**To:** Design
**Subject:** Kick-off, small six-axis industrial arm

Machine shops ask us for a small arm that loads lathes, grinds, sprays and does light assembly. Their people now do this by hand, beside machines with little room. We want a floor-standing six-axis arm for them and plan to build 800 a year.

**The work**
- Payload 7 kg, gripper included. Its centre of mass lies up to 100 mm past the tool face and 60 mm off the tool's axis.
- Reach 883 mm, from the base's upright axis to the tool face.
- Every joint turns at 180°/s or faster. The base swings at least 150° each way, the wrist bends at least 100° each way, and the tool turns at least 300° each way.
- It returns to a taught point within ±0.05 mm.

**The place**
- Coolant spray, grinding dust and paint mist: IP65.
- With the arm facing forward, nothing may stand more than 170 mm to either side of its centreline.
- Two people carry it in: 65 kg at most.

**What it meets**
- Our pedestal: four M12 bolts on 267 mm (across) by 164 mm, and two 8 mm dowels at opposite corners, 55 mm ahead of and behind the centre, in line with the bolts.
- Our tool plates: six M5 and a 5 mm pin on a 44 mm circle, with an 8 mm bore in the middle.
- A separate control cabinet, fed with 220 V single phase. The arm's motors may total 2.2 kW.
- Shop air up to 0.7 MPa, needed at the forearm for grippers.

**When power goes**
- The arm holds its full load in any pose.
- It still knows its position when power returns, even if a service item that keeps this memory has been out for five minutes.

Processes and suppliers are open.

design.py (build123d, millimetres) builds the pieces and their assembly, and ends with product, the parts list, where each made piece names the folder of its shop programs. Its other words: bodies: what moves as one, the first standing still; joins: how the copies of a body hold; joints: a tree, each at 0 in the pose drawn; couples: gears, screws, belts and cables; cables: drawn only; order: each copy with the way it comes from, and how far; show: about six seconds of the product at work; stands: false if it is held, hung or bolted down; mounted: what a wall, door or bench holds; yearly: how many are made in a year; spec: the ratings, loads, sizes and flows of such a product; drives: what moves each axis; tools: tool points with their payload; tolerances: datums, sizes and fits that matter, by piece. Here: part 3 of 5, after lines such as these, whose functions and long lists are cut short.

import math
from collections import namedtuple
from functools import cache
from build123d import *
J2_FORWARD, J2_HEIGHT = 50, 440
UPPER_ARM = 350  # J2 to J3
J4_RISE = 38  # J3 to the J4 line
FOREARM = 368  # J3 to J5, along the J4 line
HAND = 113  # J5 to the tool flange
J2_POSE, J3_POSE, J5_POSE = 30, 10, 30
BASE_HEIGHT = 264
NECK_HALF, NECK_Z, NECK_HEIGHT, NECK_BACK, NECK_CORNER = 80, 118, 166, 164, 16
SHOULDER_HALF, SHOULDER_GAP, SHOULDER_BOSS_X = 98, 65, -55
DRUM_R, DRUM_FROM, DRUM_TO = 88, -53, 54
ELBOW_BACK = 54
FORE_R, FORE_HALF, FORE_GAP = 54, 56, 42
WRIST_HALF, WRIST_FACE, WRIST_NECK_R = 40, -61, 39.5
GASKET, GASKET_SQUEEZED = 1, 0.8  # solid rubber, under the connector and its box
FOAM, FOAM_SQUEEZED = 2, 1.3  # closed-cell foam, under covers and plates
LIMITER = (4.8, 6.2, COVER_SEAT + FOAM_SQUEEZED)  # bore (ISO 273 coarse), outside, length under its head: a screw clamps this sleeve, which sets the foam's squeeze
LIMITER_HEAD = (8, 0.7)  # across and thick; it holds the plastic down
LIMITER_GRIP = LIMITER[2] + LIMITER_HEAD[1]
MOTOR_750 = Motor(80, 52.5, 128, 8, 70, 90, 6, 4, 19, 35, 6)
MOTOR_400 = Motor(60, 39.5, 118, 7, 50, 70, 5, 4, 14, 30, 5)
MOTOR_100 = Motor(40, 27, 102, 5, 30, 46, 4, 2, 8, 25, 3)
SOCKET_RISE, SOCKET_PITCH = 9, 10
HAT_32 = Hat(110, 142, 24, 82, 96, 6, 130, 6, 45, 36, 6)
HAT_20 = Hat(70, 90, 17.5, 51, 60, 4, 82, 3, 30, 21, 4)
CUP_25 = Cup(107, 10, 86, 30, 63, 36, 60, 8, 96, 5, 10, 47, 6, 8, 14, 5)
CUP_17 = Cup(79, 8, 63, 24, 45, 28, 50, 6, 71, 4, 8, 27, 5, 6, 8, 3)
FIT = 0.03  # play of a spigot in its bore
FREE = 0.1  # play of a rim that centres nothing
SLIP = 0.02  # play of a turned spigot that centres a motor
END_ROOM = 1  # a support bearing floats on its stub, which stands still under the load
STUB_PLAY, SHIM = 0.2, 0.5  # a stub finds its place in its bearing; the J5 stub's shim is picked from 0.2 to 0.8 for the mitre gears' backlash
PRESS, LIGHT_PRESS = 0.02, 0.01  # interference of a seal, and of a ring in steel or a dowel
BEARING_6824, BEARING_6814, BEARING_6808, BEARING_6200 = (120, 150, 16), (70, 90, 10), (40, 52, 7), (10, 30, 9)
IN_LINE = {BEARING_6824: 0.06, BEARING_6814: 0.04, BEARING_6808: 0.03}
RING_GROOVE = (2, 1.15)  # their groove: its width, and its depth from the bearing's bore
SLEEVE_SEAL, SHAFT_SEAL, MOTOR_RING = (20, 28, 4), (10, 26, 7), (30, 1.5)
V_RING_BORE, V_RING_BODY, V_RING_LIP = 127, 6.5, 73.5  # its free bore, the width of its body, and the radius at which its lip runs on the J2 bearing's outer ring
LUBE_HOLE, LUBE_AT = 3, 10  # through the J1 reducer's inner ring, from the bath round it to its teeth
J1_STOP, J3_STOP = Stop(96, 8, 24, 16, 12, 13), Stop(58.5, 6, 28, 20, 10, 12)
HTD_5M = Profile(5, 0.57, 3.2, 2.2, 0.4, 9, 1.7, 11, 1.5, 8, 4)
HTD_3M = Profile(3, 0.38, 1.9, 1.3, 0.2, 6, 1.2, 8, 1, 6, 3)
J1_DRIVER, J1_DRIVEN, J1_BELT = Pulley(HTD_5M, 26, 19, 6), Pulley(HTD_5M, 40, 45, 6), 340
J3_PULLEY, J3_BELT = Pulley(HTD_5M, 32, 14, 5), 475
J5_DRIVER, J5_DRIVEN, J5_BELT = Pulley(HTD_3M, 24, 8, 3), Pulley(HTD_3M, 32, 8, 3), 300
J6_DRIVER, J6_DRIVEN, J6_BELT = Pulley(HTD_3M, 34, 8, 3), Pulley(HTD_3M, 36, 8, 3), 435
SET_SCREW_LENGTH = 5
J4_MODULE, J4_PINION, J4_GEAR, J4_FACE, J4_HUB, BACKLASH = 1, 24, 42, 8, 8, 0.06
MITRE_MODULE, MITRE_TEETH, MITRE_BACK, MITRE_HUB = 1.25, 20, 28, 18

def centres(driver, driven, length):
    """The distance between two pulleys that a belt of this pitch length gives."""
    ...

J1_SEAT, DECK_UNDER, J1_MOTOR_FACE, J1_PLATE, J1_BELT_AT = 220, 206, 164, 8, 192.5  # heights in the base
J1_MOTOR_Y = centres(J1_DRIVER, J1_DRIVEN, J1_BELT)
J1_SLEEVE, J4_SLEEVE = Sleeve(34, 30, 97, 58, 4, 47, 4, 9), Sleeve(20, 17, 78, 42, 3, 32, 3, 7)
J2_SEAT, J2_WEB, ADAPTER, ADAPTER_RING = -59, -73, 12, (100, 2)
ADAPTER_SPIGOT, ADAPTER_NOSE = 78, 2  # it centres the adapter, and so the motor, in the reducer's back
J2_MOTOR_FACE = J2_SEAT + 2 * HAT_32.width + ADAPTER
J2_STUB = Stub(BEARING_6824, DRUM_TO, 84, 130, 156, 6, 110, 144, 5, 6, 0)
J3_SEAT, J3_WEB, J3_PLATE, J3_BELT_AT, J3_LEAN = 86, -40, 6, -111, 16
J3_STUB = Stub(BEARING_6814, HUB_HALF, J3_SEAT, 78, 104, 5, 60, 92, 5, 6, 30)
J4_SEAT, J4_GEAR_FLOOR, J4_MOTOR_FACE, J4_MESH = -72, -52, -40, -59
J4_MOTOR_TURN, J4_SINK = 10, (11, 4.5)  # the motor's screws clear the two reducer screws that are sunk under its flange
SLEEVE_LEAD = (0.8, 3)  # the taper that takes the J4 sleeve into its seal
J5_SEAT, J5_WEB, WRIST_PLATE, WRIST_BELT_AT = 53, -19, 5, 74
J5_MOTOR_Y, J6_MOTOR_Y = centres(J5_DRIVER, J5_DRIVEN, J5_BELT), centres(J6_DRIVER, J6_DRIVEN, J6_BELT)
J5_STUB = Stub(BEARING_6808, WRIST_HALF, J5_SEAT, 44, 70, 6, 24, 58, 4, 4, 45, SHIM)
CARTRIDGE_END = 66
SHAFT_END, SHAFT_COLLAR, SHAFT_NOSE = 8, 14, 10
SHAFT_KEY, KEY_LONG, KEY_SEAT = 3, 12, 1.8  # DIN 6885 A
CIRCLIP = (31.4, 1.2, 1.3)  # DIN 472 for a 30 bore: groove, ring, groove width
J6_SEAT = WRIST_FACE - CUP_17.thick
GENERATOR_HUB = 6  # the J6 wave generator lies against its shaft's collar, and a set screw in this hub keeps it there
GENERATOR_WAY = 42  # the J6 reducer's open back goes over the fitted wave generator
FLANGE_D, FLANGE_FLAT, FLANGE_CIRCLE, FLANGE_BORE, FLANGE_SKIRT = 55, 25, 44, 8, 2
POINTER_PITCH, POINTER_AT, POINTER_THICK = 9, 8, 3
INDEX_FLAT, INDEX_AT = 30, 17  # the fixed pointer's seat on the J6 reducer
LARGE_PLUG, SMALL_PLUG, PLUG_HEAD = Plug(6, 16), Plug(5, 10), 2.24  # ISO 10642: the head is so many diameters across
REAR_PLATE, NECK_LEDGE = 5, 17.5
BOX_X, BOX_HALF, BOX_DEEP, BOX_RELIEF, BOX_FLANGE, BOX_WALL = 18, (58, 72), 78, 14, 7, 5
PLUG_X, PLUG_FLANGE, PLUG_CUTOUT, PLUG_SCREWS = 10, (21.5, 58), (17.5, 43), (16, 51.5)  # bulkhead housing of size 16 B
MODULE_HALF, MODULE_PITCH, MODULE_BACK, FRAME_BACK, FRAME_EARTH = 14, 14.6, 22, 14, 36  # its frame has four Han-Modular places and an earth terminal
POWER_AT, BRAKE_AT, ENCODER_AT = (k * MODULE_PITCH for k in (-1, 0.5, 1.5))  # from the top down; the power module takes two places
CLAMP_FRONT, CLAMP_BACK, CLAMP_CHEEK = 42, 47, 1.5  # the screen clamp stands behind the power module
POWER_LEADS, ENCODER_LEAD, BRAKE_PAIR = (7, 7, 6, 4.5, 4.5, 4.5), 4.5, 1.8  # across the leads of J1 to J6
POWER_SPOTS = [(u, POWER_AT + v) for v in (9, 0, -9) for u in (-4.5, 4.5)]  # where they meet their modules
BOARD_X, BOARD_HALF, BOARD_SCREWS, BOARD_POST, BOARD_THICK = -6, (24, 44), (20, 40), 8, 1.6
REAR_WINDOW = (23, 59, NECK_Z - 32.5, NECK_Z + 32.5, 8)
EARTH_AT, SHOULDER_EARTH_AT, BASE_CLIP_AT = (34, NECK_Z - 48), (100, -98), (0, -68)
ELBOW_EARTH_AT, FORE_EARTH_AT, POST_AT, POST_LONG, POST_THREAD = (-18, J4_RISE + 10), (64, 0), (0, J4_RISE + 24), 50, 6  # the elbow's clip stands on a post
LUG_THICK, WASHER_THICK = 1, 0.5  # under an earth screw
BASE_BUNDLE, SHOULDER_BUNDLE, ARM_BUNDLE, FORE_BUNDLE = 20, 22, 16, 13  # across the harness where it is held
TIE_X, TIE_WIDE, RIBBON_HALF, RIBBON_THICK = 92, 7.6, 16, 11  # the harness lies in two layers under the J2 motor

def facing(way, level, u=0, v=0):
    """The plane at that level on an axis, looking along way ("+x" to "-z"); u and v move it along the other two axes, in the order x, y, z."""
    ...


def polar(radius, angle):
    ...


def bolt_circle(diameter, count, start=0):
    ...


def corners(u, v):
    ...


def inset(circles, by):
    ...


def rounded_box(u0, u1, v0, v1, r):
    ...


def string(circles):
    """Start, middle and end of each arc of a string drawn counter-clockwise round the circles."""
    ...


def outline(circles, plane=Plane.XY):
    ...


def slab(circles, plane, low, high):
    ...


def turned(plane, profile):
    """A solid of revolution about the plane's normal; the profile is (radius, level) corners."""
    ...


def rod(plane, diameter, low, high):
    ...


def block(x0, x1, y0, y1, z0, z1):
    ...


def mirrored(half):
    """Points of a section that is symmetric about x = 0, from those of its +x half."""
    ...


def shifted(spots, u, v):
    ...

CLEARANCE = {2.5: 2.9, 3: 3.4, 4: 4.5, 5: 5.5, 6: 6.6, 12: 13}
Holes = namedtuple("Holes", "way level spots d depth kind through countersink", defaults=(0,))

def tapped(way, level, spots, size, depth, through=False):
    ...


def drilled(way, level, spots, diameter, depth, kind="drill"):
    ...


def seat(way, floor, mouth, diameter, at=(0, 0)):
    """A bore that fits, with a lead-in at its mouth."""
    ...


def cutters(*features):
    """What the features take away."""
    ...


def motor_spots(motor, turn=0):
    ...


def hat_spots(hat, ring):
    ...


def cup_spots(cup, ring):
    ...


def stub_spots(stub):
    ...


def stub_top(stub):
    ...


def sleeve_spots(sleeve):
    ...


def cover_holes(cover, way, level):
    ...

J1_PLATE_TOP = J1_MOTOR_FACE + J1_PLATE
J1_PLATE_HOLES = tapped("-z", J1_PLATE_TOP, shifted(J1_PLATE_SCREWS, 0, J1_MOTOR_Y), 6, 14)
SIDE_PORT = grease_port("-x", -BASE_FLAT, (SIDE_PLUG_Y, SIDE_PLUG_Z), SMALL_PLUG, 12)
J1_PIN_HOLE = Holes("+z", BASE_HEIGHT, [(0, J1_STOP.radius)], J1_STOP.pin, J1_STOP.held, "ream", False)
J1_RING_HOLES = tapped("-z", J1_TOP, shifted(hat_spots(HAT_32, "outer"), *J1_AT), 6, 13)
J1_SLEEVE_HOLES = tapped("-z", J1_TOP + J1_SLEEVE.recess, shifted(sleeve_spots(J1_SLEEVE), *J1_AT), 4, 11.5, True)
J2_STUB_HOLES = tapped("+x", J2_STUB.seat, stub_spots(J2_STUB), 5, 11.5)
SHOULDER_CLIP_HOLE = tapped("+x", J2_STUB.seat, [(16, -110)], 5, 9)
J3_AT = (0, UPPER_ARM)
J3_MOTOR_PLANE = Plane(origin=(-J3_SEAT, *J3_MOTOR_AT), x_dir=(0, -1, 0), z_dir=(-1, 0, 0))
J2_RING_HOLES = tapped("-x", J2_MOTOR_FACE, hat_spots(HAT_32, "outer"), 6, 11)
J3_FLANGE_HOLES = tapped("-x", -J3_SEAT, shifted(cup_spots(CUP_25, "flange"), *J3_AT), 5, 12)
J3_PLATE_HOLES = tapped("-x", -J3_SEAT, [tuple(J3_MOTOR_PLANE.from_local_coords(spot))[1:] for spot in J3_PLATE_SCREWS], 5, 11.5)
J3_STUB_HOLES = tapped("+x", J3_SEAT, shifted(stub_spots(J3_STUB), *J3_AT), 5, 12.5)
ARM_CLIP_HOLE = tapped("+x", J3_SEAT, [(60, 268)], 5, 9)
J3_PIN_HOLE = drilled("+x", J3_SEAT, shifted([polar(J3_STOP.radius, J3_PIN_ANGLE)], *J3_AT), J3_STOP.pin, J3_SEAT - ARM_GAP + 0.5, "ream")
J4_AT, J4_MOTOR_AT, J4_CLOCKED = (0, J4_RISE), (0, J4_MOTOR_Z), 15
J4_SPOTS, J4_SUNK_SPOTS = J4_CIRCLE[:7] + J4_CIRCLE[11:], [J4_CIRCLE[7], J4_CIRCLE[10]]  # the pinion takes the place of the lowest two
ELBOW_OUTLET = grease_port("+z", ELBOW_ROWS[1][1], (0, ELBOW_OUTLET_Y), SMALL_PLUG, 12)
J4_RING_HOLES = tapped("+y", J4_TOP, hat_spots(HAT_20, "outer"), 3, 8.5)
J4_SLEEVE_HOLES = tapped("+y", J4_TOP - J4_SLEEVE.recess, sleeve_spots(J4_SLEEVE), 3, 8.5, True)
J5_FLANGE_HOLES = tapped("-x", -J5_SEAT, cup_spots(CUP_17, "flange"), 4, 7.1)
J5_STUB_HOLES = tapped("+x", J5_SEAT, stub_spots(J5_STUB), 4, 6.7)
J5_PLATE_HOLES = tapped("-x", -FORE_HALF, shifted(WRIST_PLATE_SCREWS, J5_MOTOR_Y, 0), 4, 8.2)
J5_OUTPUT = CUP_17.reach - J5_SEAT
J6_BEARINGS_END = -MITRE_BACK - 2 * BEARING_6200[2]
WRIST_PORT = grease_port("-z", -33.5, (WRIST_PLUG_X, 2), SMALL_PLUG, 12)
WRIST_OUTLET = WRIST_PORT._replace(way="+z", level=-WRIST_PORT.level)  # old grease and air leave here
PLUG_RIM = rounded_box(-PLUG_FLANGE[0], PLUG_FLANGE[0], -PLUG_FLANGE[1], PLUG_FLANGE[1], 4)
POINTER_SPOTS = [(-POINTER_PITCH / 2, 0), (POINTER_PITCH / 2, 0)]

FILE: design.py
# ================================================================ turned pieces but for the tool flange
# outside and inside: (diameter, z) corners from the piece's first end to its last; each step is broken by a chamfer.
# nose: how deep and how long the chamfer at the last end is.
EDGE = 0.4
Round = namedtuple("Round", "outside inside nose", defaults=((EDGE, EDGE),))


def steps(start, *runs):
    """Corners of a row of cylinders, each (diameter, end)."""
    out = []
    for diameter, end in runs:
        out += [(diameter, start), (diameter, end)]
        start = end
    return out


def broken(row, side):
    """The row with its sharp edges chamfered; side is 1 for an outside and -1 for a bore."""
    out = []
    for k, (d, z) in enumerate(row):
        beside = row[k + (1 if k % 2 else -1)][0] if 0 < k < len(row) - 1 else d - side * 9
        ends = [(d, z - EDGE), (d - side * 2 * EDGE, z)] if k % 2 else [(d - side * 2 * EDGE, z), (d, z + EDGE)]
        out += ends if side * (d - beside) > 1.9 else [(d, z)]
    return out


def outer_row(shape):
    (d, end), (deep, long) = shape.outside[-1], shape.nose
    return broken(shape.outside, 1)[:-2] + [(d, end - long), (d - 2 * deep, end)]


def lathe_piece(shape, *machined):
    with BuildPart() as piece:
        with BuildSketch(Plane.XZ):
            bore = broken(shape.inside, -1) if shape.inside else [(0, shape.outside[0][1]), (0, shape.outside[-1][1])]
            Polygon(*[(d / 2, z) for d, z in outer_row(shape) + bore[::-1]], align=None)
        revolve(axis=Axis.Z)
        if machined:
            add(list(machined), mode=Mode.SUBTRACT)
    return piece.part


def sleeve_shape(sleeve):
    return Round(steps(0, (sleeve.flange - FREE, sleeve.thick), (sleeve.outside, sleeve.length)), steps(0, (sleeve.bore, sleeve.length)))


def sleeve_holes(sleeve):
    return drilled("-z", 0, sleeve_spots(sleeve), CLEARANCE[sleeve.screw], sleeve.thick + 0.5)


def make_j1_sleeve():
    return lathe_piece(sleeve_shape(J1_SLEEVE), *cutters(sleeve_holes(J1_SLEEVE)))


J4_SLEEVE_SHAPE = sleeve_shape(J4_SLEEVE)._replace(nose=SLEEVE_LEAD)


def make_j4_sleeve():
    return lathe_piece(J4_SLEEVE_SHAPE, *cutters(sleeve_holes(J4_SLEEVE)))


ADAPTER_SHAPE = Round(steps(-ADAPTER_NOSE, (ADAPTER_SPIGOT - SLIP, 0), (HAT_32.outer - 2 * FREE, ADAPTER)), steps(-ADAPTER_NOSE, (MOTOR_750.spigot, ADAPTER)))
ADAPTER_RING_HOLES = drilled("-z", 0, hat_spots(HAT_32, "outer"), CLEARANCE[6], ADAPTER + 0.5)
ADAPTER_MOTOR_HOLES = tapped("-z", 0, motor_spots(MOTOR_750), 6, ADAPTER + 0.5, True)
ADAPTER_GROOVE = (ADAPTER_RING[0] + ADAPTER_RING[1], 3, 1.5)  # mean diameter, width, depth


def make_j2_motor_adapter():
    mean, wide, deep = ADAPTER_GROOVE
    groove = turned(Plane.XY, [((mean - wide) / 2, 0), ((mean + wide) / 2, 0), ((mean + wide) / 2, deep), ((mean - wide) / 2, deep)])
    return lathe_piece(ADAPTER_SHAPE, groove, *cutters(ADAPTER_RING_HOLES, ADAPTER_MOTOR_HOLES))


def stub_outside(stub):
    """Journal, pilot and flange, as runs along z, which is its link's x."""
    return (stub.bearing[0] - IN_LINE[stub.bearing], stub.end + END_ROOM), (stub.pilot - STUB_PLAY, stub.seat + stub.shim), (stub.flange, stub_top(stub))


def stub_shape(stub):
    start = stub.end - stub.bearing[2]
    return Round(steps(start, *stub_outside(stub)), steps(start, (stub.bore, stub_top(stub))))


def stub_holes(stub):
    return drilled("+z", stub_top(stub), stub_spots(stub), CLEARANCE[stub.screw], stub.thick + 0.5)


def stub_groove(stub):
    """The O-ring's groove under the middle of the bearing: its root diameter, and its walls along z."""
    (wide, deep), middle = RING_GROOVE, stub.end - stub.bearing[2] / 2
    return stub.bearing[0] - 2 * deep, middle - wide / 2, middle + wide / 2


def stub_groove_room(stub):
    root, *walls = stub_groove(stub)
    return ring(root, stub.pilot, *walls)


def make_j2_stub():
    return lathe_piece(stub_shape(J2_STUB), *cutters(stub_holes(J2_STUB)))


def make_j3_stub():
    return lathe_piece(stub_shape(J3_STUB), stub_groove_room(J3_STUB), *cutters(stub_holes(J3_STUB)))


SHAFT_SEAL_BACK = MITRE_BACK + BEARING_6200[2] + SHAFT_SEAL[2] + 2
CARTRIDGE_SHAPE = Round(
    steps(MITRE_BACK, *stub_outside(J5_STUB), (42, CARTRIDGE_END)),
    steps(MITRE_BACK, (BEARING_6200[1] - LIGHT_PRESS, MITRE_BACK + BEARING_6200[2]), (SHAFT_SEAL[1], SHAFT_SEAL_BACK),
          (SHAFT_SEAL[1] - 3, CARTRIDGE_END - BEARING_6200[2]), (BEARING_6200[1] - LIGHT_PRESS, CARTRIDGE_END)))


def make_j5_stub():
    """It carries the wrist body outside and the J6 cross shaft inside."""
    return lathe_piece(CARTRIDGE_SHAPE, stub_groove_room(J5_STUB), *cutters(stub_holes(J5_STUB)))


def mitre_shaft_shape(collar, shoulder, end):
    """A shaft along z, measured from the point where the mitre gears' axes meet."""
    return Round(steps(SHAFT_NOSE, (SHAFT_END - 0.01, MITRE_BACK + 0.5), (BEARING_6200[0], collar), (SHAFT_COLLAR, shoulder), (SHAFT_END - 0.01, end)), None)


CROSS_SHAFT = mitre_shaft_shape(CARTRIDGE_END, CARTRIDGE_END + 3, WRIST_BELT_AT + HTD_3M.face / 2 + HTD_3M.flange + HTD_3M.hub)
INPUT_SHAFT = mitre_shaft_shape(-J6_BEARINGS_END, -WRIST_FACE - CUP_17.deep, GENERATOR_HUB - J6_SEAT)


def key_seats(shape):
    """The middle of the key's seat at each end."""
    return [MITRE_BACK - 2 - KEY_LONG / 2, shape.outside[-1][1] - 2 - KEY_LONG / 2]


def key_place(middle):
    return facing("+x", SHAFT_END / 2 - KEY_SEAT, 0, middle).location


def mitre_shaft(shape):
    return lathe_piece(shape, *[key_place(middle) * make_key() for middle in key_seats(shape)])


def make_j6_cross_shaft():
    return mitre_shaft(CROSS_SHAFT)


def make_j6_input_shaft():
    return mitre_shaft(INPUT_SHAFT)


FLANGE_THICK = HAND + J6_SEAT - CUP_17.reach
FLANGE_SHAPE = Round(steps(-FLANGE_SKIRT, (FLANGE_D, FLANGE_THICK)), steps(-FLANGE_SKIRT, (CUP_17.output + FIT, 0), (FLANGE_BORE, FLANGE_THICK)))
FLANGE_SCREW_HOLES = drilled("+z", FLANGE_THICK, cup_spots(CUP_17, "output"), CLEARANCE[5], FLANGE_THICK + 0.5)
FLANGE_SINKS = drilled("+z", FLANGE_THICK, cup_spots(CUP_17, "output"), 9.5, 5.5, "sink")
TOOL_HOLES = tapped("+z", FLANGE_THICK, bolt_circle(FLANGE_CIRCLE, 6, 30), 5, 10)
TOOL_PIN_HOLE = Holes("+z", FLANGE_THICK, [(FLANGE_CIRCLE / 2, 0)], 5, 7, "ream", False)
POINTER_HOLES = tapped("-x", -FLANGE_FLAT, shifted(POINTER_SPOTS, 0, POINTER_AT), 3, 6)


def make_tool_flange():
    flat = block(-FLANGE_D, -FLANGE_FLAT, -FLANGE_D, FLANGE_D, -FLANGE_SKIRT, FLANGE_THICK)
    return lathe_piece(FLANGE_SHAPE, flat, *cutters(FLANGE_SCREW_HOLES, FLANGE_SINKS, TOOL_HOLES, TOOL_PIN_HOLE, POINTER_HOLES))


# ================================================================ pulleys and gears
def keyway_top(bore, key):
    """DIN 6885: how far the hub's keyway reaches from the axis."""
    return bore / 2 + {3: 1.4, 4: 1.8, 5: 2.3, 6: 2.8}[key]


def keyway(bore, key, low, high):
    return block(0, keyway_top(bore, key), -key / 2, key / 2, low, high)


def make_key():
    """A round-ended parallel key on z = 0, its length along y."""
    with BuildPart() as key:
        with BuildSketch():
            SlotOverall(KEY_LONG, SHAFT_KEY, rotation=90)
        extrude(amount=SHAFT_KEY)
    return key.part


def hub_diameter(bore):
    return bore + 2 * SET_SCREW_LENGTH + (-1 if bore == HAT_20.shaft else 1)  # the J4 gear's hub stays under its roots, for the hob


def set_screw_hole(bore, size, level):
    return tapped("+y", hub_diameter(bore) / 2, [(0, level)], size, SET_SCREW_LENGTH + 1.5, True)


def tip_radius(pulley):
    return pulley.teeth * pulley.profile.pitch / math.tau - pulley.profile.drop


def pulley_shape(pulley):
    """Hub, flange and toothed rim along z from 0; the two pulleys of a belt have their flanges on opposite sides."""
    p, tip = pulley.profile, tip_radius(pulley)
    length = p.hub + p.flange + p.face
    return Round(steps(0, (hub_diameter(pulley.bore), p.hub), (2 * math.ceil(tip + p.back + 0.5), p.hub + p.flange), (2 * tip, length)),
                 steps(0, (pulley.bore, length)))


def groove_side(pulley):
    """One side of a groove along +x: the end of its round bottom, the end of its flank, and where the tooth's rounded edge runs out."""
    p, tip = pulley.profile, tip_radius(pulley) + 0.02
    r, hub = p.groove / 2, tip - p.tip_round
    flank_end = math.sqrt(hub**2 - (r + p.tip_round) ** 2)
    return (tip_radius(pulley) - p.depth + r, r), (flank_end, r), (flank_end * tip / hub, (r + p.tip_round) * tip / hub)


def pulley_piece(pulley):
    p, tip = pulley.profile, tip_radius(pulley)
    bottom, flank_end, edge = groove_side(pulley)
    with BuildPart() as piece:
        add(lathe_piece(pulley_shape(pulley)))
        with BuildSketch(Plane.XY.offset(p.hub + p.flange)):
            with BuildLine():
                TangentArc(flank_end, edge, tangent=(1, 0))
                Line(bottom, flank_end)
                mirror(about=Plane.XZ)
                ThreePointArc(bottom, (tip - p.depth, 0), (bottom[0], -bottom[1]))
                Polyline(edge, (tip + 1, edge[1]), (tip + 1, -edge[1]), (edge[0], -edge[1]))
            groove = make_face(mode=Mode.PRIVATE)
            with PolarLocations(0, pulley.teeth):
                add(groove)
        extrude(amount=p.face, mode=Mode.SUBTRACT)
        add(keyway(pulley.bore, pulley.key, 0, p.hub + p.flange + p.face), mode=Mode.SUBTRACT)
        add(cutters(set_screw_hole(pulley.bore, p.set_screw, p.hub / 2)), mode=Mode.SUBTRACT)
    return piece.part


def make_j1_motor_pulley():
    return pulley_piece(J1_DRIVER)


def make_j1_reducer_pulley():
    return pulley_piece(J1_DRIVEN)


def make_j3_pulley():
    return pulley_piece(J3_PULLEY)


def make_j5_motor_pulley():
    return pulley_piece(J5_DRIVER)


def make_j5_reducer_pulley():
    return pulley_piece(J5_DRIVEN)


def make_j6_motor_pulley():
    return pulley_piece(J6_DRIVER)


def make_j6_shaft_pulley():
    return pulley_piece(J6_DRIVEN)


def flank(module, teeth, backlash):
    """Radius and half angle of an involute tooth of 20 degrees, from root to tip."""
    pitch, pressure = module * teeth / 2, math.radians(20)
    base, root, tip = pitch * math.cos(pressure), pitch - 1.25 * module, pitch + module
    roll = lambda r: math.tan(math.acos(min(base / r, 1))) - math.acos(min(base / r, 1))
    half = (math.pi * module / 2 - backlash) / (2 * pitch) + roll(pitch)
    return [(r, math.degrees(half - roll(r))) for r in (root + (tip - root) * k / 4 for k in range(5))]


def gear_shape(teeth, bore):
    return Round(steps(0, (hub_diameter(bore), J4_HUB), (J4_MODULE * (teeth + 2), J4_HUB + J4_FACE)), steps(0, (bore, J4_HUB + J4_FACE)))


def spur_gear(teeth, bore, key):
    side = flank(J4_MODULE, teeth, BACKLASH)
    with BuildPart() as gear:
        add(lathe_piece(gear_shape(teeth, bore)))
        with BuildSketch(Plane.XY.offset(J4_HUB)):
            with BuildLine():
                upper = Spline([polar(r, 180 / teeth - half) for r, half in side])
                lower = Spline([polar(r, half - 180 / teeth) for r, half in side])
                Polyline(upper @ 1, upper @ 1 + (1, 0), lower @ 1 + (1, 0), lower @ 1)
                Line(upper @ 0, lower @ 0)
            gap = make_face(mode=Mode.PRIVATE)
            with PolarLocations(0, teeth, 180 / teeth):
                add(gap)
        extrude(amount=J4_FACE, mode=Mode.SUBTRACT)
        add([keyway(bore, key, 0, J4_HUB + J4_FACE), *cutters(set_screw_hole(bore, 3, J4_HUB / 2))], mode=Mode.SUBTRACT)
    return gear.part


def make_j4_pinion():
    return spur_gear(J4_PINION, MOTOR_100.shaft, MOTOR_100.key)


def make_j4_gear():
    return spur_gear(J4_GEAR, HAT_20.shaft, HAT_20.key)


# ================================================================ bought pieces
def hexagon(across_flats, low, high):
    return Solid.extrude(Face(Wire.make_polygon([(*spot, low) for spot in bolt_circle(across_flats / math.cos(math.pi / 6), 6)])), (0, 0, high - low))


def ring(inner, outer, low, high):
    return turned(Plane.XY, [(inner / 2, low), (outer / 2, low), (outer / 2, high), (inner / 2, high)])


@cache
def make_screw(standard, size, length):
    r, tip = size / 2, min(0.12 * size, 0.6)
    if standard == "ISO4762":
        head, high, key = {3: 5.5, 4: 7, 5: 8.5, 6: 10}[size] / 2, size, {3: 2.5, 4: 3, 5: 4, 6: 5}[size]
        top = [(r, 0), (head, 0), (head, 0.9 * high), (0.9 * head, high)]
    elif standard == "ISO7380":
        head, high, key = 0.95 * size, 0.55 * size, {2.5: 1.5, 4: 2.5, 5: 3}[size]
        top = [(r, 0), (head, 0), (head, 0.15 * high), (0.9 * head, 0.4 * high), (0.42 * head, high)]
    else:
        high, key, top = 0, size / 2, [(r, 0)]
    with BuildPart() as screw:
        add(turned(Plane.XY, [(0, -length), (r - tip, -length), (r, tip - length), *top, (0, high)]))
        add(hexagon(key, high - 0.55 * (high or size), high), mode=Mode.SUBTRACT)
    return screw.part


@cache
def make_plug(plug):
    """Its top is at z = 0. The rubber ring in the groove under its head is drawn pressed flush"""
    r, head = plug.size / 2, PLUG_HEAD * plug.size / 2
    with BuildPart() as screw:
        add(turned(Plane.XY, [(0, -plug.length), (r - 0.5, -plug.length), (r, 0.5 - plug.length), (r, r - head), (head, 0), (0, 0)]))
        add(hexagon({5: 3, 6: 4}[plug.size], -0.4 * plug.size, 0), mode=Mode.SUBTRACT)
    return screw.part


@cache
def make_bearing_ring(bearing, which):
    """The row of balls is drawn as a rib on the inner ring, which runs in the outer ring's groove"""
    bore, outside, wide = bearing
    split, land, rib = (bore + 0.32 * (outside - bore)) / 2, (outside - 0.32 * (outside - bore)) / 2, 0.15 * (outside - bore)
    balls = lambda play: [(split + play, 0.3 * wide - play), (split + rib + play, 0.3 * wide - play), (split + rib + play, 0.7 * wide + play), (split + play, 0.7 * wide + play)]
    if which == "inner":
        return turned(Plane.XY, [(bore / 2, 0), (split, 0), *balls(0), (split, wide), (bore / 2, wide)])
    return turned(Plane.XY, [(split + 0.05, 0.3), (land, 0.3), (land, 0), (outside / 2, 0), (outside / 2, wide), (land, wide), (land, wide - 0.3),
                             (split + 0.05, wide - 0.3), *balls(0.05)[::-1]])


def make_lip_seal(seal):
    """Its back is at z = 0, and its lip is drawn a little into the shaft."""
    r, out, wide = seal[0] / 2, seal[1] / 2 + PRESS, seal[2]
    return turned(Plane.XY, [(r + 0.8, 0), (out, 0), (out, -wide), (out - 1.2, -wide), (out - 1.2, -1.2), (r + 1.8, -1.2), (r + 1.4, 0.6 - wide),
                             (r + 0.3, 0.6 - wide), (r - 0.15, 1.3 - wide)])


def make_o_ring(size):
    return Solid.make_torus(sum(size) / 2, size[1] / 2)


def make_v_ring():
    """It is stretched over the J2 stub and backs on the cheek; its lip is drawn a little into the bearing's outer ring. Along z, which is the shoulder's x."""
    r, front = (J2_STUB.pilot - STUB_PLAY) / 2, SHOULDER_GAP - V_RING_BODY
    return turned(Plane.XY, [(V_RING_BORE / 2, SHOULDER_GAP), (V_RING_BORE / 2, front), (r, front), (V_RING_LIP - 0.6, DRUM_TO - 0.1), (V_RING_LIP, DRUM_TO + 0.7), (r + 2.5, front + 0.5),
                             (r + 7, front + 0.5), (r + 7, SHOULDER_GAP)])


def make_stop_pin(stop):
    """Its free end is at z = 0."""
    with BuildPart() as pin:
        add(rod(Plane.XY, stop.pin + LIGHT_PRESS, 0, stop.length))
        chamfer(pin.edges().filter_by(GeomType.CIRCLE), 0.6)
    return pin.part


def make_stop_sleeve(stop):
    return ring(stop.pin - 0.2, stop.sleeve, 0, stop.length - stop.held)


def make_circlip():
    with BuildPart() as clip:
        add(ring(CIRCLIP[0] - 6, CIRCLIP[0], 0, CIRCLIP[1]))
        add(block(0, 20, -3, 3, 0, CIRCLIP[1]), mode=Mode.SUBTRACT)
    return clip.part


def key_on(shaft, key, low, high):
    return block(shaft / 2 - 1.5, keyway_top(shaft, key) - 0.2, 0.015 - key / 2, key / 2 - 0.015, low, high)


def sockets(motor, from_flange=False):
    """Where the power and the encoder lead meet a motor, and the way that they come in."""
    rise, end = motor.frame / 2 + SOCKET_RISE / 2, -motor.length
    if motor is MOTOR_100:
        return [((-8, rise, end + 12 + k * SOCKET_PITCH), (1, 0, 0)) for k in (1, 0)]
    return [((k * SOCKET_PITCH / 2, rise, end + (50 if from_flange else 22)), (0, 0, -1 if from_flange else 1)) for k in (1, -1)]


@cache
def make_motor_case(motor):
    """Flange on z = 0, then stator, brake, encoder cap and one block for the plugs."""
    half, brake, cap = motor.frame / 2, -0.58 * motor.length, -0.84 * motor.length
    with BuildPart() as case:
        with BuildSketch():
            Rectangle(motor.frame, motor.frame)
            Circle(motor.corner, mode=Mode.INTERSECT)
        extrude(amount=cap)
        with BuildSketch(Plane.XY.offset(-motor.flange)):
            with PolarLocations(motor.circle / 2 + 5, 4, 45):
                SlotCenterToCenter(10, 1.5 * motor.screw + 2.5)
        extrude(amount=cap, mode=Mode.SUBTRACT)
        add([rod(Plane.XY, motor.spigot - FIT, 0, 2.5), rod(Plane.XY, motor.frame - 3, -motor.length, cap)])
        if motor is MOTOR_100:
            add(block(-8, 8, half - 4, half + SOCKET_RISE, 6 - motor.length, 28 - motor.length))
        else:
            add(block(-SOCKET_PITCH, SOCKET_PITCH, half - 4, half + SOCKET_RISE, 22 - motor.length, 50 - motor.length))
        journal = motor.shaft / 2 + 0.03
        inside = [(0, 5 - motor.length), (0.62 * half, 5 - motor.length), (0.62 * half, cap - 2), (journal, cap - 2), (journal, cap + 5),
                  (0.75 * half, cap + 5), (0.75 * half, brake - 4), (journal + 1, brake - 4), (journal + 1, brake),
                  (0.58 * half, brake), (0.58 * half, -motor.flange - 4), (journal, -motor.flange - 4), (journal, 3), (0, 3)]
        add([turned(Plane.XY, inside), *cutters(drilled("+z", 0, motor_spots(motor), CLEARANCE[motor.screw], motor.flange + 0.5))], mode=Mode.SUBTRACT)
    return case.part


@cache
def make_motor_rotor(motor):
    """Keyed shaft, magnet rotor, brake disc and encoder disc."""
    half, brake, cap = motor.frame / 2, -0.58 * motor.length, -0.84 * motor.length
    with BuildPart() as rotor:
        add(rod(Plane.XY, motor.shaft - 0.01, cap - 7, motor.reach))
        add([rod(Plane.XY, 1.16 * half - 1, brake + 0.1, -motor.flange - 4.1), rod(Plane.XY, 1.5 * half - 2, brake - 12, brake - 8),
             rod(Plane.XY, 1.1 * half, cap - 6, cap - 4.5)])
        add(key_on(motor.shaft, motor.key, 0.3 * motor.reach, motor.reach - 1))
    return rotor.part


def hat_threads(hat):
    return tapped("-z", 0, hat_spots(hat, "inner"), hat.inner_screw, 2 * hat.inner_screw + 2)


@cache
def make_circular_spline(hat):
    """The rigid spline with the inner race of the crossed-roller bearing; its face is on z = 0."""
    r, top = hat.inner / 2 - FIT / 2, 2 * hat.width - 3.6
    with BuildPart() as spline:
        add(turned(Plane.XY, [(hat.shaft / 2 + 0.03, 0), (r - EDGE, 0), (r, EDGE), (r, top), (hat.cup / 2 + 1.5, top), (hat.cup / 2 + 1.5, hat.width - 4),
                              (hat.cup / 2 + 0.05, hat.width - 5), (hat.cup / 2 + 0.05, 3), (hat.shaft / 2 + 0.03, 3)]))
        add(cutters(hat_threads(hat)), mode=Mode.SUBTRACT)
    return spline.part


@cache
def make_flexspline(hat):
    """The flexible spline's thin cup and brim, with the outer race."""
    r, cup, top = hat.outer / 2 - FIT / 2, hat.cup / 2, 2 * hat.width
    with BuildPart() as spline:
        add(turned(Plane.XY, [(hat.shaft / 2 + 0.03, top), (hat.shaft / 2 + 0.03, top - 3.5), (cup - 1, top - 3.5), (cup - 1, 4), (cup, 4), (cup, top - 3.5),
                              (hat.inner / 2 + 0.02, top - 3.5), (hat.inner / 2 + 0.02, hat.width),
                              (r - EDGE, hat.width), (r, hat.width + EDGE), (r, top - EDGE), (r - EDGE, top)]))
        add(cutters(drilled("+z", top, hat_spots(hat, "outer"), CLEARANCE[hat.outer_screw], hat.width + 0.5)), mode=Mode.SUBTRACT)
    return spline.part

def make_j1_circular_spline():
    with BuildPart() as spline:
        add(make_circular_spline(HAT_32))
        with PolarLocations(0, 4, 15):
            add(rod(facing("+x", 0, 0, LUBE_AT), LUBE_HOLE, HAT_32.cup / 2 - 1, HAT_32.inner / 2), mode=Mode.SUBTRACT)
    return spline.part


def make_j2_flexspline():
    top = 2 * HAT_32.width
    with BuildPart() as spline:
        add(make_flexspline(HAT_32))
        add(cutters(seat("+z", top - ADAPTER_NOSE - 0.3, top, ADAPTER_SPIGOT)), mode=Mode.SUBTRACT)
    return spline.part


@cache
def make_hollow_generator(hat, overhang):
    """A wave generator on a keyed hollow shaft."""
    with BuildPart() as generator:
        add([ring(hat.bore, hat.shaft - 0.01, -overhang, 2 * hat.width - 0.5), ring(hat.bore, hat.cup - 2.1, 3.1, hat.width - 5),
             ring(hat.bore, hat.shaft + 5, 2 * hat.width - 7, 2 * hat.width - 3.6)])
        add(key_on(hat.shaft, hat.key, 1 - overhang, 15 - overhang))
    return generator.part


def make_j2_generator():
    hat, motor = HAT_32, MOTOR_750
    top = 2 * hat.width - 0.5
    with BuildPart() as generator:
        add([rod(Plane.XY, hat.shaft - 0.01, 0.5, top), rod(Plane.XY, hat.cup - 2.1, 3.1, hat.width - 5), rod(Plane.XY, hat.shaft + 5, top - 6.5, top - 3.1)])
        add([rod(Plane.XY, motor.shaft, hat.width - 1, top), keyway(motor.shaft, motor.key, hat.width - 1, top)], mode=Mode.SUBTRACT)
    return generator.part


def cup_threads(cup):
    return tapped("+z", cup.reach, cup_spots(cup, "output"), cup.out_screw, 12)


@cache
def make_cup_housing(cup):
    """Rigid spline and outer race; the flange's seat is on z = 0, the output toward +z."""
    body, back, mesh = cup.body / 2 - FIT / 2, -cup.thick - cup.deep, 0.35 * cup.output
    with BuildPart() as housing:
        add(turned(Plane.XY, [(cup.shaft / 2 + 4.03, back), (cup.cover / 2 - EDGE, back), (cup.cover / 2 - FIT / 2, back + EDGE),
                              (cup.cover / 2 - FIT / 2, -cup.thick), (cup.flange / 2, -cup.thick), (cup.flange / 2, -EDGE), (cup.flange / 2 - EDGE, 0),
                              (body, 0), (body, cup.long - EDGE), (body - EDGE, cup.long), (cup.output / 2 + 0.02, cup.long),
                              (cup.output / 2 + 0.02, cup.long - 4), (cup.output / 2 + 3.05, cup.long - 4), (cup.output / 2 + 3.05, cup.long - 12),
                              (mesh + 6, cup.long - 12), (mesh + 6, 2), (mesh + 5.05, 1), (mesh + 5.05, -cup.thick), (cup.shaft / 2 + 4.03, -cup.thick)]))
        add(cutters(drilled("+z", 0, cup_spots(cup, "flange"), CLEARANCE[cup.screw], cup.thick + 0.5)), mode=Mode.SUBTRACT)
    return housing.part


INDEX_HOLES = tapped("-x", -INDEX_FLAT, shifted(POINTER_SPOTS, 0, INDEX_AT), 3, 4, True)


def make_j6_housing():
    """This one is in view: it has spare holes in its flange and face, a seam round its body, and a flat for the fixed pointer."""
    cup = CUP_17
    with BuildPart() as housing:
        add(make_cup_housing(cup))
        add([block(-cup.body, -INDEX_FLAT, -cup.body, cup.body, INDEX_AT - 7, cup.long), ring(cup.body - 0.8, cup.body + 1, 9, 9.5)], mode=Mode.SUBTRACT)
        add(rod(Plane.XY, GENERATOR_WAY, -cup.thick - cup.deep, -cup.thick), mode=Mode.SUBTRACT)
        add(cutters(INDEX_HOLES, drilled("+z", 0, bolt_circle(cup.circle, cup.screws), CLEARANCE[3], cup.thick - 2),
                    drilled("+z", cup.long, bolt_circle(cup.body - 5.5, 16, 11.25), 2.2, 2.5)), mode=Mode.SUBTRACT)
    return housing.part


@cache
def make_cup_output(cup):
    """The flexible spline's cup on the output flange, which is the inner race."""
    r, mesh = cup.output / 2 - FIT / 2, 0.35 * cup.output
    with BuildPart() as output:
        add(turned(Plane.XY, [(0, cup.reach), (r - EDGE, cup.reach), (r, cup.reach - EDGE), (r, cup.long - 4.05), (r + 3, cup.long - 4.05),
                              (r + 3, cup.long - 11.95), (mesh + 5, cup.long - 11.95), (mesh + 5, 1 - cup.thick),
                              (mesh + 4.2, 1 - cup.thick), (mesh + 4.2, cup.reach - 17), (0, cup.reach - 17)]))
        add(cutters(cup_threads(cup)), mode=Mode.SUBTRACT)
    return output.part


GENERATOR_SCREW = set_screw_hole(SHAFT_END, 3, GENERATOR_HUB / 2)


@cache
def make_cup_generator(cup, overhang):
    """A wave generator with a keyed shaft of this overhang, or, with none, a hub with a keyway and a set screw."""
    back = -cup.thick - cup.deep
    with BuildPart() as generator:
        add([rod(Plane.XY, cup.shaft + 8, back, 4), rod(Plane.XY, 0.7 * cup.output + 8.3, 0.1 - cup.thick + 1, 0),
             rod(Plane.XY, cup.shaft + 12, 0.1 - cup.thick, 2 - cup.thick)])
        if overhang:
            add([rod(Plane.XY, cup.shaft - 0.01, -overhang, back), key_on(cup.shaft, cup.key, 1 - overhang, 14 - overhang)])
        else:
            add(rod(Plane.XY, hub_diameter(SHAFT_END), 0, GENERATOR_HUB))
            add([rod(Plane.XY, SHAFT_END, back, GENERATOR_HUB), keyway(SHAFT_END, SHAFT_KEY, back, GENERATOR_HUB), *cutters(GENERATOR_SCREW)], mode=Mode.SUBTRACT)
    return generator.part


def make_belt(driver, driven, length):
    """Round the driven pulley at the origin and the driver on +x; the teeth are drawn on the free runs."""
    p, apart = driver.profile, centres(driver, driven, length)
    inner = [(0, 0, tip_radius(driven)), (apart, 0, tip_radius(driver))]
    arcs = string(inner)
    with BuildPart() as belt:
        with BuildSketch(Plane.XY.offset(-p.belt / 2)):
            add(Face(outline(inset(inner, -p.back))))
            add(Face(outline(inner)), mode=Mode.SUBTRACT)
            for start, end in ((Vector(arcs[0][2]), Vector(arcs[1][0])), (Vector(arcs[1][2]), Vector(arcs[0][0]))):
                along = (end - start).normalized()
                with Locations(*[start + along * (k * p.pitch) + Vector(-along.Y, along.X) * (0.2 * p.depth)
                                 for k in range(3, int((end - start).length / p.pitch) - 2)]):
                    Circle(0.46 * p.groove)
        extrude(amount=p.belt)
    return belt.part


MITRE_SCREW = set_screw_hole(SHAFT_END, 3, MITRE_BACK - 6)


def make_mitre_gear():
    """A stock straight mitre gear: the apex of its pitch cone is at the origin, its hub toward +z."""
    pitch, toe = MITRE_MODULE * MITRE_TEETH / 2, 0.68
    slant = math.sqrt(2)
    tooth = [(pitch + (r - pitch * slant) / slant, pitch - (r - pitch * slant) / slant, half * slant)
             for r, half in flank(MITRE_MODULE, MITRE_TEETH * slant, BACKLASH)]
    (root_r, root_z, root_half) = tooth[0]
    tooth.insert(0, (root_r - 0.3, root_z + 0.3, root_half))
    heel = [Vector(r, side * r * math.tan(math.radians(half)), z) for side, row in ((1, tooth), (-1, tooth[::-1])) for r, z, half in row]
    one = Solid.make_loft([Wire.make_polygon([p * share for p in heel]) for share in (toe + 0.01, 0.99)], ruled=True)
    with BuildPart() as gear:
        add(turned(Plane.XY, [(SHAFT_END / 2, toe * root_z + 0.8), (toe * root_r - 0.8, toe * root_z + 0.8), (toe * root_r, toe * root_z), (root_r, root_z),
                              (hub_diameter(SHAFT_END) / 2, root_z + root_r - hub_diameter(SHAFT_END) / 2),
                              (hub_diameter(SHAFT_END) / 2, MITRE_BACK - 1.5), (MITRE_HUB / 2 - 1, MITRE_BACK), (SHAFT_END / 2, MITRE_BACK)]))
        with PolarLocations(0, MITRE_TEETH):
            add(one)
        add([keyway(SHAFT_END, SHAFT_KEY, 0, MITRE_BACK), *cutters(MITRE_SCREW)], mode=Mode.SUBTRACT)
    return gear.part


def make_connector():
    """A size 16 B bulkhead housing with locking pegs, and its keyed frame with three modules and a screen clamp; its flange is on z = 0."""
    u, v = PLUG_CUTOUT
    clamp = POWER_AT - MODULE_PITCH, POWER_AT + MODULE_PITCH
    with BuildPart() as connector:
        add([slab(PLUG_RIM, Plane.XY, 0, 5), slab(rounded_box(-21, 21, -46.5, 46.5, 5), Plane.XY, 5, 28),
             slab(rounded_box(1 - u, u - 1, 2 - v, v - 2, 6), Plane.XY, -FRAME_BACK, 0)])
        add([rod(facing("+x", 0, y, 18), 6, -25, 25) for y in (-30, 30)])
        add(slab(rounded_box(-18, 18, -43, 43, 3), Plane.XY, 20, 28), mode=Mode.SUBTRACT)
        add(block(1 - u, u - 1, *clamp, -CLAMP_BACK, -FRAME_BACK))
        add(block(1 - u + CLAMP_CHEEK, u - 1 - CLAMP_CHEEK, *clamp, -CLAMP_FRONT, -FRAME_BACK), mode=Mode.SUBTRACT)
        add([rod(facing("+z", 0, *spot), d, -CLAMP_BACK, -CLAMP_FRONT) for spot, d in zip(POWER_SPOTS, POWER_LEADS)], mode=Mode.SUBTRACT)
        for middle, places in ((POWER_AT, 2), (BRAKE_AT, 1), (ENCODER_AT, 1)):
            half = places * MODULE_PITCH / 2 - 0.2
            add(slab(rounded_box(-MODULE_HALF, MODULE_HALF, middle - half, middle + half, 1), Plane.XY, -MODULE_BACK, 27))
        add([block(-MODULE_HALF, MODULE_HALF, -FRAME_EARTH - 3, 3 - FRAME_EARTH, -MODULE_BACK, 27), rod(facing("+z", 0, 0, FRAME_EARTH), 5, 20, 27)])
        add(cutters(drilled("+z", 5, corners(*PLUG_SCREWS), CLEARANCE[4], 5.5)), mode=Mode.SUBTRACT)
    return connector.part


def make_air_fitting():
    """A bulkhead push-in fitting for 4 mm tube, M10 x 1."""
    with BuildPart() as fitting:
        add([hexagon(12, 0, 4), rod(Plane.XY, 9, 4, 6), rod(Plane.XY, 10, -7, 0), rod(Plane.XY, 8, -11, -7)])
        add(rod(Plane.XY, 4, -11, 6), mode=Mode.SUBTRACT)
    return fitting.part


def make_board_post():
    with BuildPart() as post:
        add([hexagon(5.5, 0, BOARD_POST), rod(Plane.XY, 3, -REAR_PLATE, 0)])
        add(rod(Plane.XY, 3, 1.5, BOARD_POST), mode=Mode.SUBTRACT)
    return post.part


def make_clip_post():
    with BuildPart() as post:
        add([hexagon(8, 0, POST_LONG), rod(Plane.XY, 5, -POST_THREAD, 0)])
        add(rod(Plane.XY, 5, POST_LONG - 10, POST_LONG), mode=Mode.SUBTRACT)
    return post.part


def make_clip(bundle):
    """A lined P-clip, its tab on z = 0 round the screw and its eye toward +x."""
    eye = Plane.XZ.shift_origin((clip_reach(bundle), 0, bundle / 2 + 1.5))
    with BuildPart() as clip:
        add([rod(eye, bundle + 3, -6, 6), block(-6, clip_reach(bundle), -6, 6, 0, 2)])
        add([rod(eye, bundle, -6, 6), rod(Plane.XY, CLEARANCE[5], 0, 2)], mode=Mode.SUBTRACT)
    return clip.part


def clip_reach(bundle):
    return bundle / 2 + 8


@cache
def make_limiter():
    with BuildPart() as sleeve:
        add([ring(LIMITER[0], LIMITER[1], -LIMITER_GRIP, 0), ring(LIMITER[0], LIMITER_HEAD[0], -LIMITER_HEAD[1], 0)])
    return sleeve.part


def make_grommet():
    """It lines the rear plate's window; the leads slide through it when the box is lifted."""
    window = rounded_box(*REAR_WINDOW)
    with BuildPart() as grommet:
        add([slab(inset(window, -3), Plane.XY, -2, 0), slab(window, Plane.XY, 0, REAR_PLATE), slab(inset(window, -0.8), Plane.XY, REAR_PLATE, REAR_PLATE + 2)])
        add(slab(inset(window, 2), Plane.XY, -2, REAR_PLATE + 2), mode=Mode.SUBTRACT)
    return grommet.part


def make_harness_bush():
    return ring(FORE_BUNDLE, J4_SLEEVE.bore + 0.4, -8, 0)


def make_cable_tie():
    """Round the J2 motor, its plugs on the +x side and the harness on the -y side."""
    half = MOTOR_750.frame / 2
    corner = half - (1.5 * MOTOR_750.screw + 2.5) / math.sqrt(2)
    points = mirrored([(RIBBON_HALF, -half - RIBBON_THICK), (half, -corner), (half, corner), (corner, half)])
    points[2:2] = [(half + SOCKET_RISE, -SOCKET_PITCH), (half + SOCKET_RISE, SOCKET_PITCH)]
    with BuildPart() as tie:
        with BuildSketch():
            loop = Polygon(*points, align=None, mode=Mode.PRIVATE)
            offset(loop, amount=1)
            add(loop, mode=Mode.SUBTRACT)
        extrude(amount=TIE_WIDE)
    return tie.part


def make_earth_lug():
    with BuildPart() as lug:
        add([rod(Plane.XY, 8, 0, LUG_THICK), block(0, 8, -2, 2, 0, LUG_THICK), rod(facing("+x", 0, 0, 2), 4, 7, 15)])
        add(rod(Plane.XY, 4.3, 0, LUG_THICK), mode=Mode.SUBTRACT)
    return lug.part


def make_earth_washer():
    return ring(4.3, 8, LUG_THICK, LUG_THICK + WASHER_THICK)  # its teeth are drawn pressed flat


# ================================================================ where everything stands
BASE = Location()
SHOULDER = Pos(0, -J2_FORWARD, J2_HEIGHT)
ARM = SHOULDER * Rot(-J2_POSE, 0, 0)
ELBOW = ARM * Pos(0, 0, UPPER_ARM) * Rot(-J3_POSE, 0, 0)
FORE = ELBOW * Pos(0, -FOREARM, J4_RISE)
WRIST = FORE * Rot(-J5_POSE, 0, 0)
FLIP = Rot(180, 0, 0)


def on(frame, way, level, u=0, v=0):
    return frame * facing(way, level, u, v).location


def up(level):
    return Pos(0, 0, level)


def pulley_at(axis, level, pulley, flipped=False):
    """A pulley on that axis with the middle of its belt at level; its hub comes first unless it is flipped."""
    p = pulley.profile
    return axis * up(level) * (FLIP if flipped else Location()) * up(-p.hub - p.flange - p.face / 2)


J1_UNIT, J1_MOTOR = up(J1_SEAT), on(BASE, "+z", J1_MOTOR_FACE, 0, J1_MOTOR_Y) * Rot(0, 0, 180)
J2_FIXED, J2_UNIT, J2_MOTOR = on(SHOULDER, "+x", J2_SEAT), on(ARM, "+x", J2_SEAT), on(ARM, "+x", J2_MOTOR_FACE) * FLIP
J3_UNIT, J3_MOTOR = on(ARM, "+x", -J3_SEAT, *J3_AT), ARM * J3_MOTOR_PLANE.location
J3_OUTPUT = on(ELBOW, "+x", -J3_SEAT)
J2_CASE, J4_CASE = J2_MOTOR * Rot(0, 0, -90), on(ELBOW, "-y", J4_MOTOR_FACE, *J4_MOTOR_AT) * Rot(0, 0, J4_MOTOR_TURN)
J4_UNIT, J4_MOTOR = on(ELBOW, "-y", J4_SEAT, *J4_AT), on(ELBOW, "-y", J4_MOTOR_FACE, *J4_MOTOR_AT) * Rot(0, 0, 180)
J5_UNIT, J5_TURNED = on(FORE, "+x", -J5_SEAT), on(WRIST, "+x", -J5_SEAT) * Rot(0, 0, 90)
J5_MOTOR, J6_MOTOR = on(FORE, "-x", -FORE_HALF, J5_MOTOR_Y) * Rot(0, 0, -90), on(FORE, "+x", FORE_HALF, J6_MOTOR_Y) * Rot(0, 0, -90)
J6_UNIT, CROSS, INPUT = on(WRIST, "-y", J6_SEAT), on(WRIST, "+x", 0), on(WRIST, "-y", 0) * Rot(0, 0, 180 / MITRE_TEETH)
FLANGE = J6_UNIT * up(CUP_17.reach)
WHEELS = {  # place, bore and set screw, and the screw's level
    "J1 motor pulley": (pulley_at(J1_MOTOR, J1_BELT_AT - J1_MOTOR_FACE, J1_DRIVER), J1_DRIVER.bore, 4, HTD_5M.hub / 2),
    "J1 reducer pulley": (pulley_at(BASE, J1_BELT_AT, J1_DRIVEN, True), J1_DRIVEN.bore, 4, HTD_5M.hub / 2),
    "J3 motor pulley": (pulley_at(J3_MOTOR, -J3_BELT_AT - J3_SEAT, J3_PULLEY), J3_PULLEY.bore, 4, HTD_5M.hub / 2),
    "J3 reducer pulley": (pulley_at(J3_UNIT, J3_BELT_AT + J3_SEAT, J3_PULLEY), J3_PULLEY.bore, 4, HTD_5M.hub / 2),
    "J4 pinion": (J4_MOTOR * up(J4_MOTOR_FACE - J4_MESH - J4_HUB - J4_FACE / 2), MOTOR_100.shaft, 3, J4_HUB / 2),
    "J4 gear": (J4_UNIT * up(J4_SEAT - J4_MESH) * FLIP * up(-J4_HUB - J4_FACE / 2), HAT_20.shaft, 3, J4_HUB / 2),
    "J5 motor pulley": (pulley_at(J5_MOTOR, WRIST_BELT_AT - FORE_HALF, J5_DRIVER), J5_DRIVER.bore, 3, HTD_3M.hub / 2),
    "J5 reducer pulley": (pulley_at(J5_UNIT, J5_SEAT - WRIST_BELT_AT, J5_DRIVEN), J5_DRIVEN.bore, 3, HTD_3M.hub / 2),
    "J6 motor pulley": (pulley_at(J6_MOTOR, WRIST_BELT_AT - FORE_HALF, J6_DRIVER), J6_DRIVER.bore, 3, HTD_3M.hub / 2),
    "J6 shaft pulley": (pulley_at(CROSS, WRIST_BELT_AT, J6_DRIVEN, True), J6_DRIVEN.bore, 3, HTD_3M.hub / 2),
    "Cross mitre": (CROSS, SHAFT_END, 3, MITRE_SCREW.spots[0][1]),
    "Input mitre": (INPUT, SHAFT_END, 3, MITRE_SCREW.spots[0][1]),
    "J6 wave generator": (INPUT * up(-J6_SEAT), SHAFT_END, 3, GENERATOR_SCREW.spots[0][1]),
}
WHEEL = {name: wheel[0] for name, wheel in WHEELS.items()}
REAR = on(BASE, "-y", NECK_BACK + REAR_PLATE)
BOX = on(BASE, "+y", NECK_BACK + REAR_PLATE + GASKET_SQUEEZED, BOX_X, NECK_Z)
BOARD = on(BASE, "+y", NECK_BACK + REAR_PLATE + BOARD_POST, BOARD_X, NECK_Z)
CONNECTOR = BOX * Pos(PLUG_X, 0, BOX_DEEP + GASKET_SQUEEZED)
CAP = ELBOW * Pos(0, ELBOW_BACK + FOAM_SQUEEZED, 0) * Rot(0, 0, 90)
SHOULDER_CLIP, ARM_CLIP = on(SHOULDER, "+x", J2_STUB.seat, *SHOULDER_CLIP_HOLE.spots[0]), on(ARM, "+x", J3_SEAT, *ARM_CLIP_HOLE.spots[0]) * Rot(0, 0, 195)
BASE_CLIP = on(BASE, "-z", J1_PLATE_TOP, *BASE_CLIP_AT) * Rot(0, 0, 90)
EARTH_LUG, SHOULDER_LUG = on(REAR, "-z", 0, *EARTH_AT), on(SHOULDER, "+x", J2_STUB.seat, *SHOULDER_EARTH_AT) * Rot(0, 0, 200)
ELBOW_LUG, FORE_LUG = on(ELBOW, "+y", J4_MOTOR_FACE, *ELBOW_EARTH_AT) * Rot(0, 0, 105), on(FORE, "+x", FORE_HALF, *FORE_EARTH_AT)
LUGS = (EARTH_LUG, SHOULDER_LUG, ELBOW_LUG, FORE_LUG)
POST = on(ELBOW, "+y", J4_MOTOR_FACE, *POST_AT)
ELBOW_CLIP = POST * up(POST_LONG) * Rot(0, 0, 90)
J1_PIN = on(BASE, "-z", BASE_HEIGHT + J1_STOP.length - J1_STOP.held, *J1_PIN_HOLE.spots[0])
J3_PIN = on(ARM, "+x", J3_SEAT - J3_STOP.length, *J3_PIN_HOLE.spots[0])
KEYS = [frame * key_place(middle) for frame, shape in ((CROSS, CROSS_SHAFT), (INPUT, INPUT_SHAFT)) for middle in key_seats(shape)]
SMALL_PORTS = ((BASE, SIDE_PORT), (WRIST, WRIST_PORT), (WRIST, WRIST_OUTLET), (ELBOW, ELBOW_OUTLET))
SQUEEZE, FOAM_SQUEEZE = (GASKET - GASKET_SQUEEZED) / 2, (FOAM - FOAM_SQUEEZED) / 2  # gaskets are drawn at their free thickness

Screws = namedtuple("Screws", "body standard size length places")


def cap_screws(body, frame, holes, grip, size, length, standard="ISO4762"):
    """Screws in these holes, their heads this far off the holes' face."""
    return Screws(body, standard, size, length, [on(frame, holes.way, holes.level, *spot) * up(grip) for spot in holes.spots])


def motor_screws(body, frame, motor, length):
    return cap_screws(body, frame, tapped("-z", 0, motor_spots(motor), motor.screw, 0), motor.flange, motor.screw, length)


def cover_screws(body, frame, cover, way, level):
    return cap_screws(body, frame, cover_holes(cover, way, level), LIMITER_GRIP, 4, 12)


def set_screw(body, wheel):
    place, bore, size, level = WHEELS[wheel]
    return Screws(body, "ISO4026", size, SET_SCREW_LENGTH, [on(place, "+y", bore / 2 + SET_SCREW_LENGTH, 0, level)])


SCREWS = {
    "J1 deck screw": cap_screws("base", J1_UNIT, hat_threads(HAT_32), J1_SEAT - DECK_UNDER, 6, 25),
    "J1 ring screw": cap_screws("shoulder", SHOULDER, J1_RING_HOLES, HAT_32.width, 6, 35),
    "J1 sleeve screw": cap_screws("shoulder", SHOULDER, J1_SLEEVE_HOLES, J1_SLEEVE.thick, 4, 12),
    "J1 motor screw": motor_screws("base", J1_MOTOR, MOTOR_750, 16),
    "J1 plate screw": cap_screws("base", BASE, J1_PLATE_HOLES, J1_PLATE, 6, 20),
    "J1 motor set screw": set_screw("J1 rotor", "J1 motor pulley"),
    "J1 reducer set screw": set_screw("J1 input", "J1 reducer pulley"),
    "J2 web screw": cap_screws("shoulder", J2_FIXED, hat_threads(HAT_32), J2_SEAT - J2_WEB, 6, 25),
    "J2 ring screw": cap_screws("upper arm", ARM, J2_RING_HOLES, HAT_32.width + ADAPTER, 6, 45),
    "J2 motor screw": motor_screws("upper arm", J2_MOTOR, MOTOR_750, 16),
    "J2 stub screw": cap_screws("shoulder", SHOULDER, J2_STUB_HOLES, J2_STUB.thick, 5, 16, "ISO7380"),  # round heads, beside the harness's loop
    "J3 flange screw": cap_screws("upper arm", ARM, J3_FLANGE_HOLES, CUP_25.thick, 5, 20),
    "J3 output screw": cap_screws("elbow", J3_OUTPUT, cup_threads(CUP_25), J3_WEB + J3_SEAT - CUP_25.reach, 6, 20),
    "J3 stub screw": cap_screws("upper arm", ARM, J3_STUB_HOLES, J3_STUB.thick, 5, 16),
    "J3 motor screw": motor_screws("upper arm", J3_MOTOR, MOTOR_400, 12),
    "J3 plate screw": cap_screws("upper arm", ARM, J3_PLATE_HOLES, J3_PLATE, 5, 16),
    "J3 motor set screw": set_screw("J3 rotor", "J3 motor pulley"),
    "J3 reducer set screw": set_screw("J3 input", "J3 reducer pulley"),
    "J4 web screw": cap_screws("elbow", J4_UNIT, tapped("-z", 0, J4_SPOTS, 4, 0), J4_MOTOR_FACE - J4_SEAT, 4, 40),
    "J4 sunk screw": cap_screws("elbow", J4_UNIT, tapped("-z", 0, J4_SUNK_SPOTS, 4, 0), J4_MOTOR_FACE - J4_SEAT - J4_SINK[1], 4, 35),
    "J4 ring screw": cap_screws("forearm", FORE, J4_RING_HOLES, HAT_20.width, 3, 25),
    "J4 sleeve screw": cap_screws("forearm", FORE, J4_SLEEVE_HOLES, J4_SLEEVE.thick, 3, 10),
    "J4 motor screw": motor_screws("elbow", J4_CASE, MOTOR_100, 12),
    "J4 pinion set screw": set_screw("J4 rotor", "J4 pinion"),
    "J4 gear set screw": set_screw("J4 input", "J4 gear"),
    "J5 flange screw": cap_screws("forearm", FORE, J5_FLANGE_HOLES, CUP_17.thick, 4, 14),
    "J5 output screw": cap_screws("wrist", J5_TURNED, cup_threads(CUP_17), J5_WEB - J5_OUTPUT, 5, 16),
    "J5 stub screw": cap_screws("forearm", FORE, J5_STUB_HOLES, SHIM + J5_STUB.thick, 4, 12),
    "J5 motor screw": motor_screws("forearm", J5_MOTOR, MOTOR_100, 10),
    "J5 plate screw": cap_screws("forearm", FORE, J5_PLATE_HOLES, WRIST_PLATE, 4, 12),
    "J5 motor set screw": set_screw("J5 rotor", "J5 motor pulley"),
    "J5 reducer set screw": set_screw("J5 input", "J5 reducer pulley"),
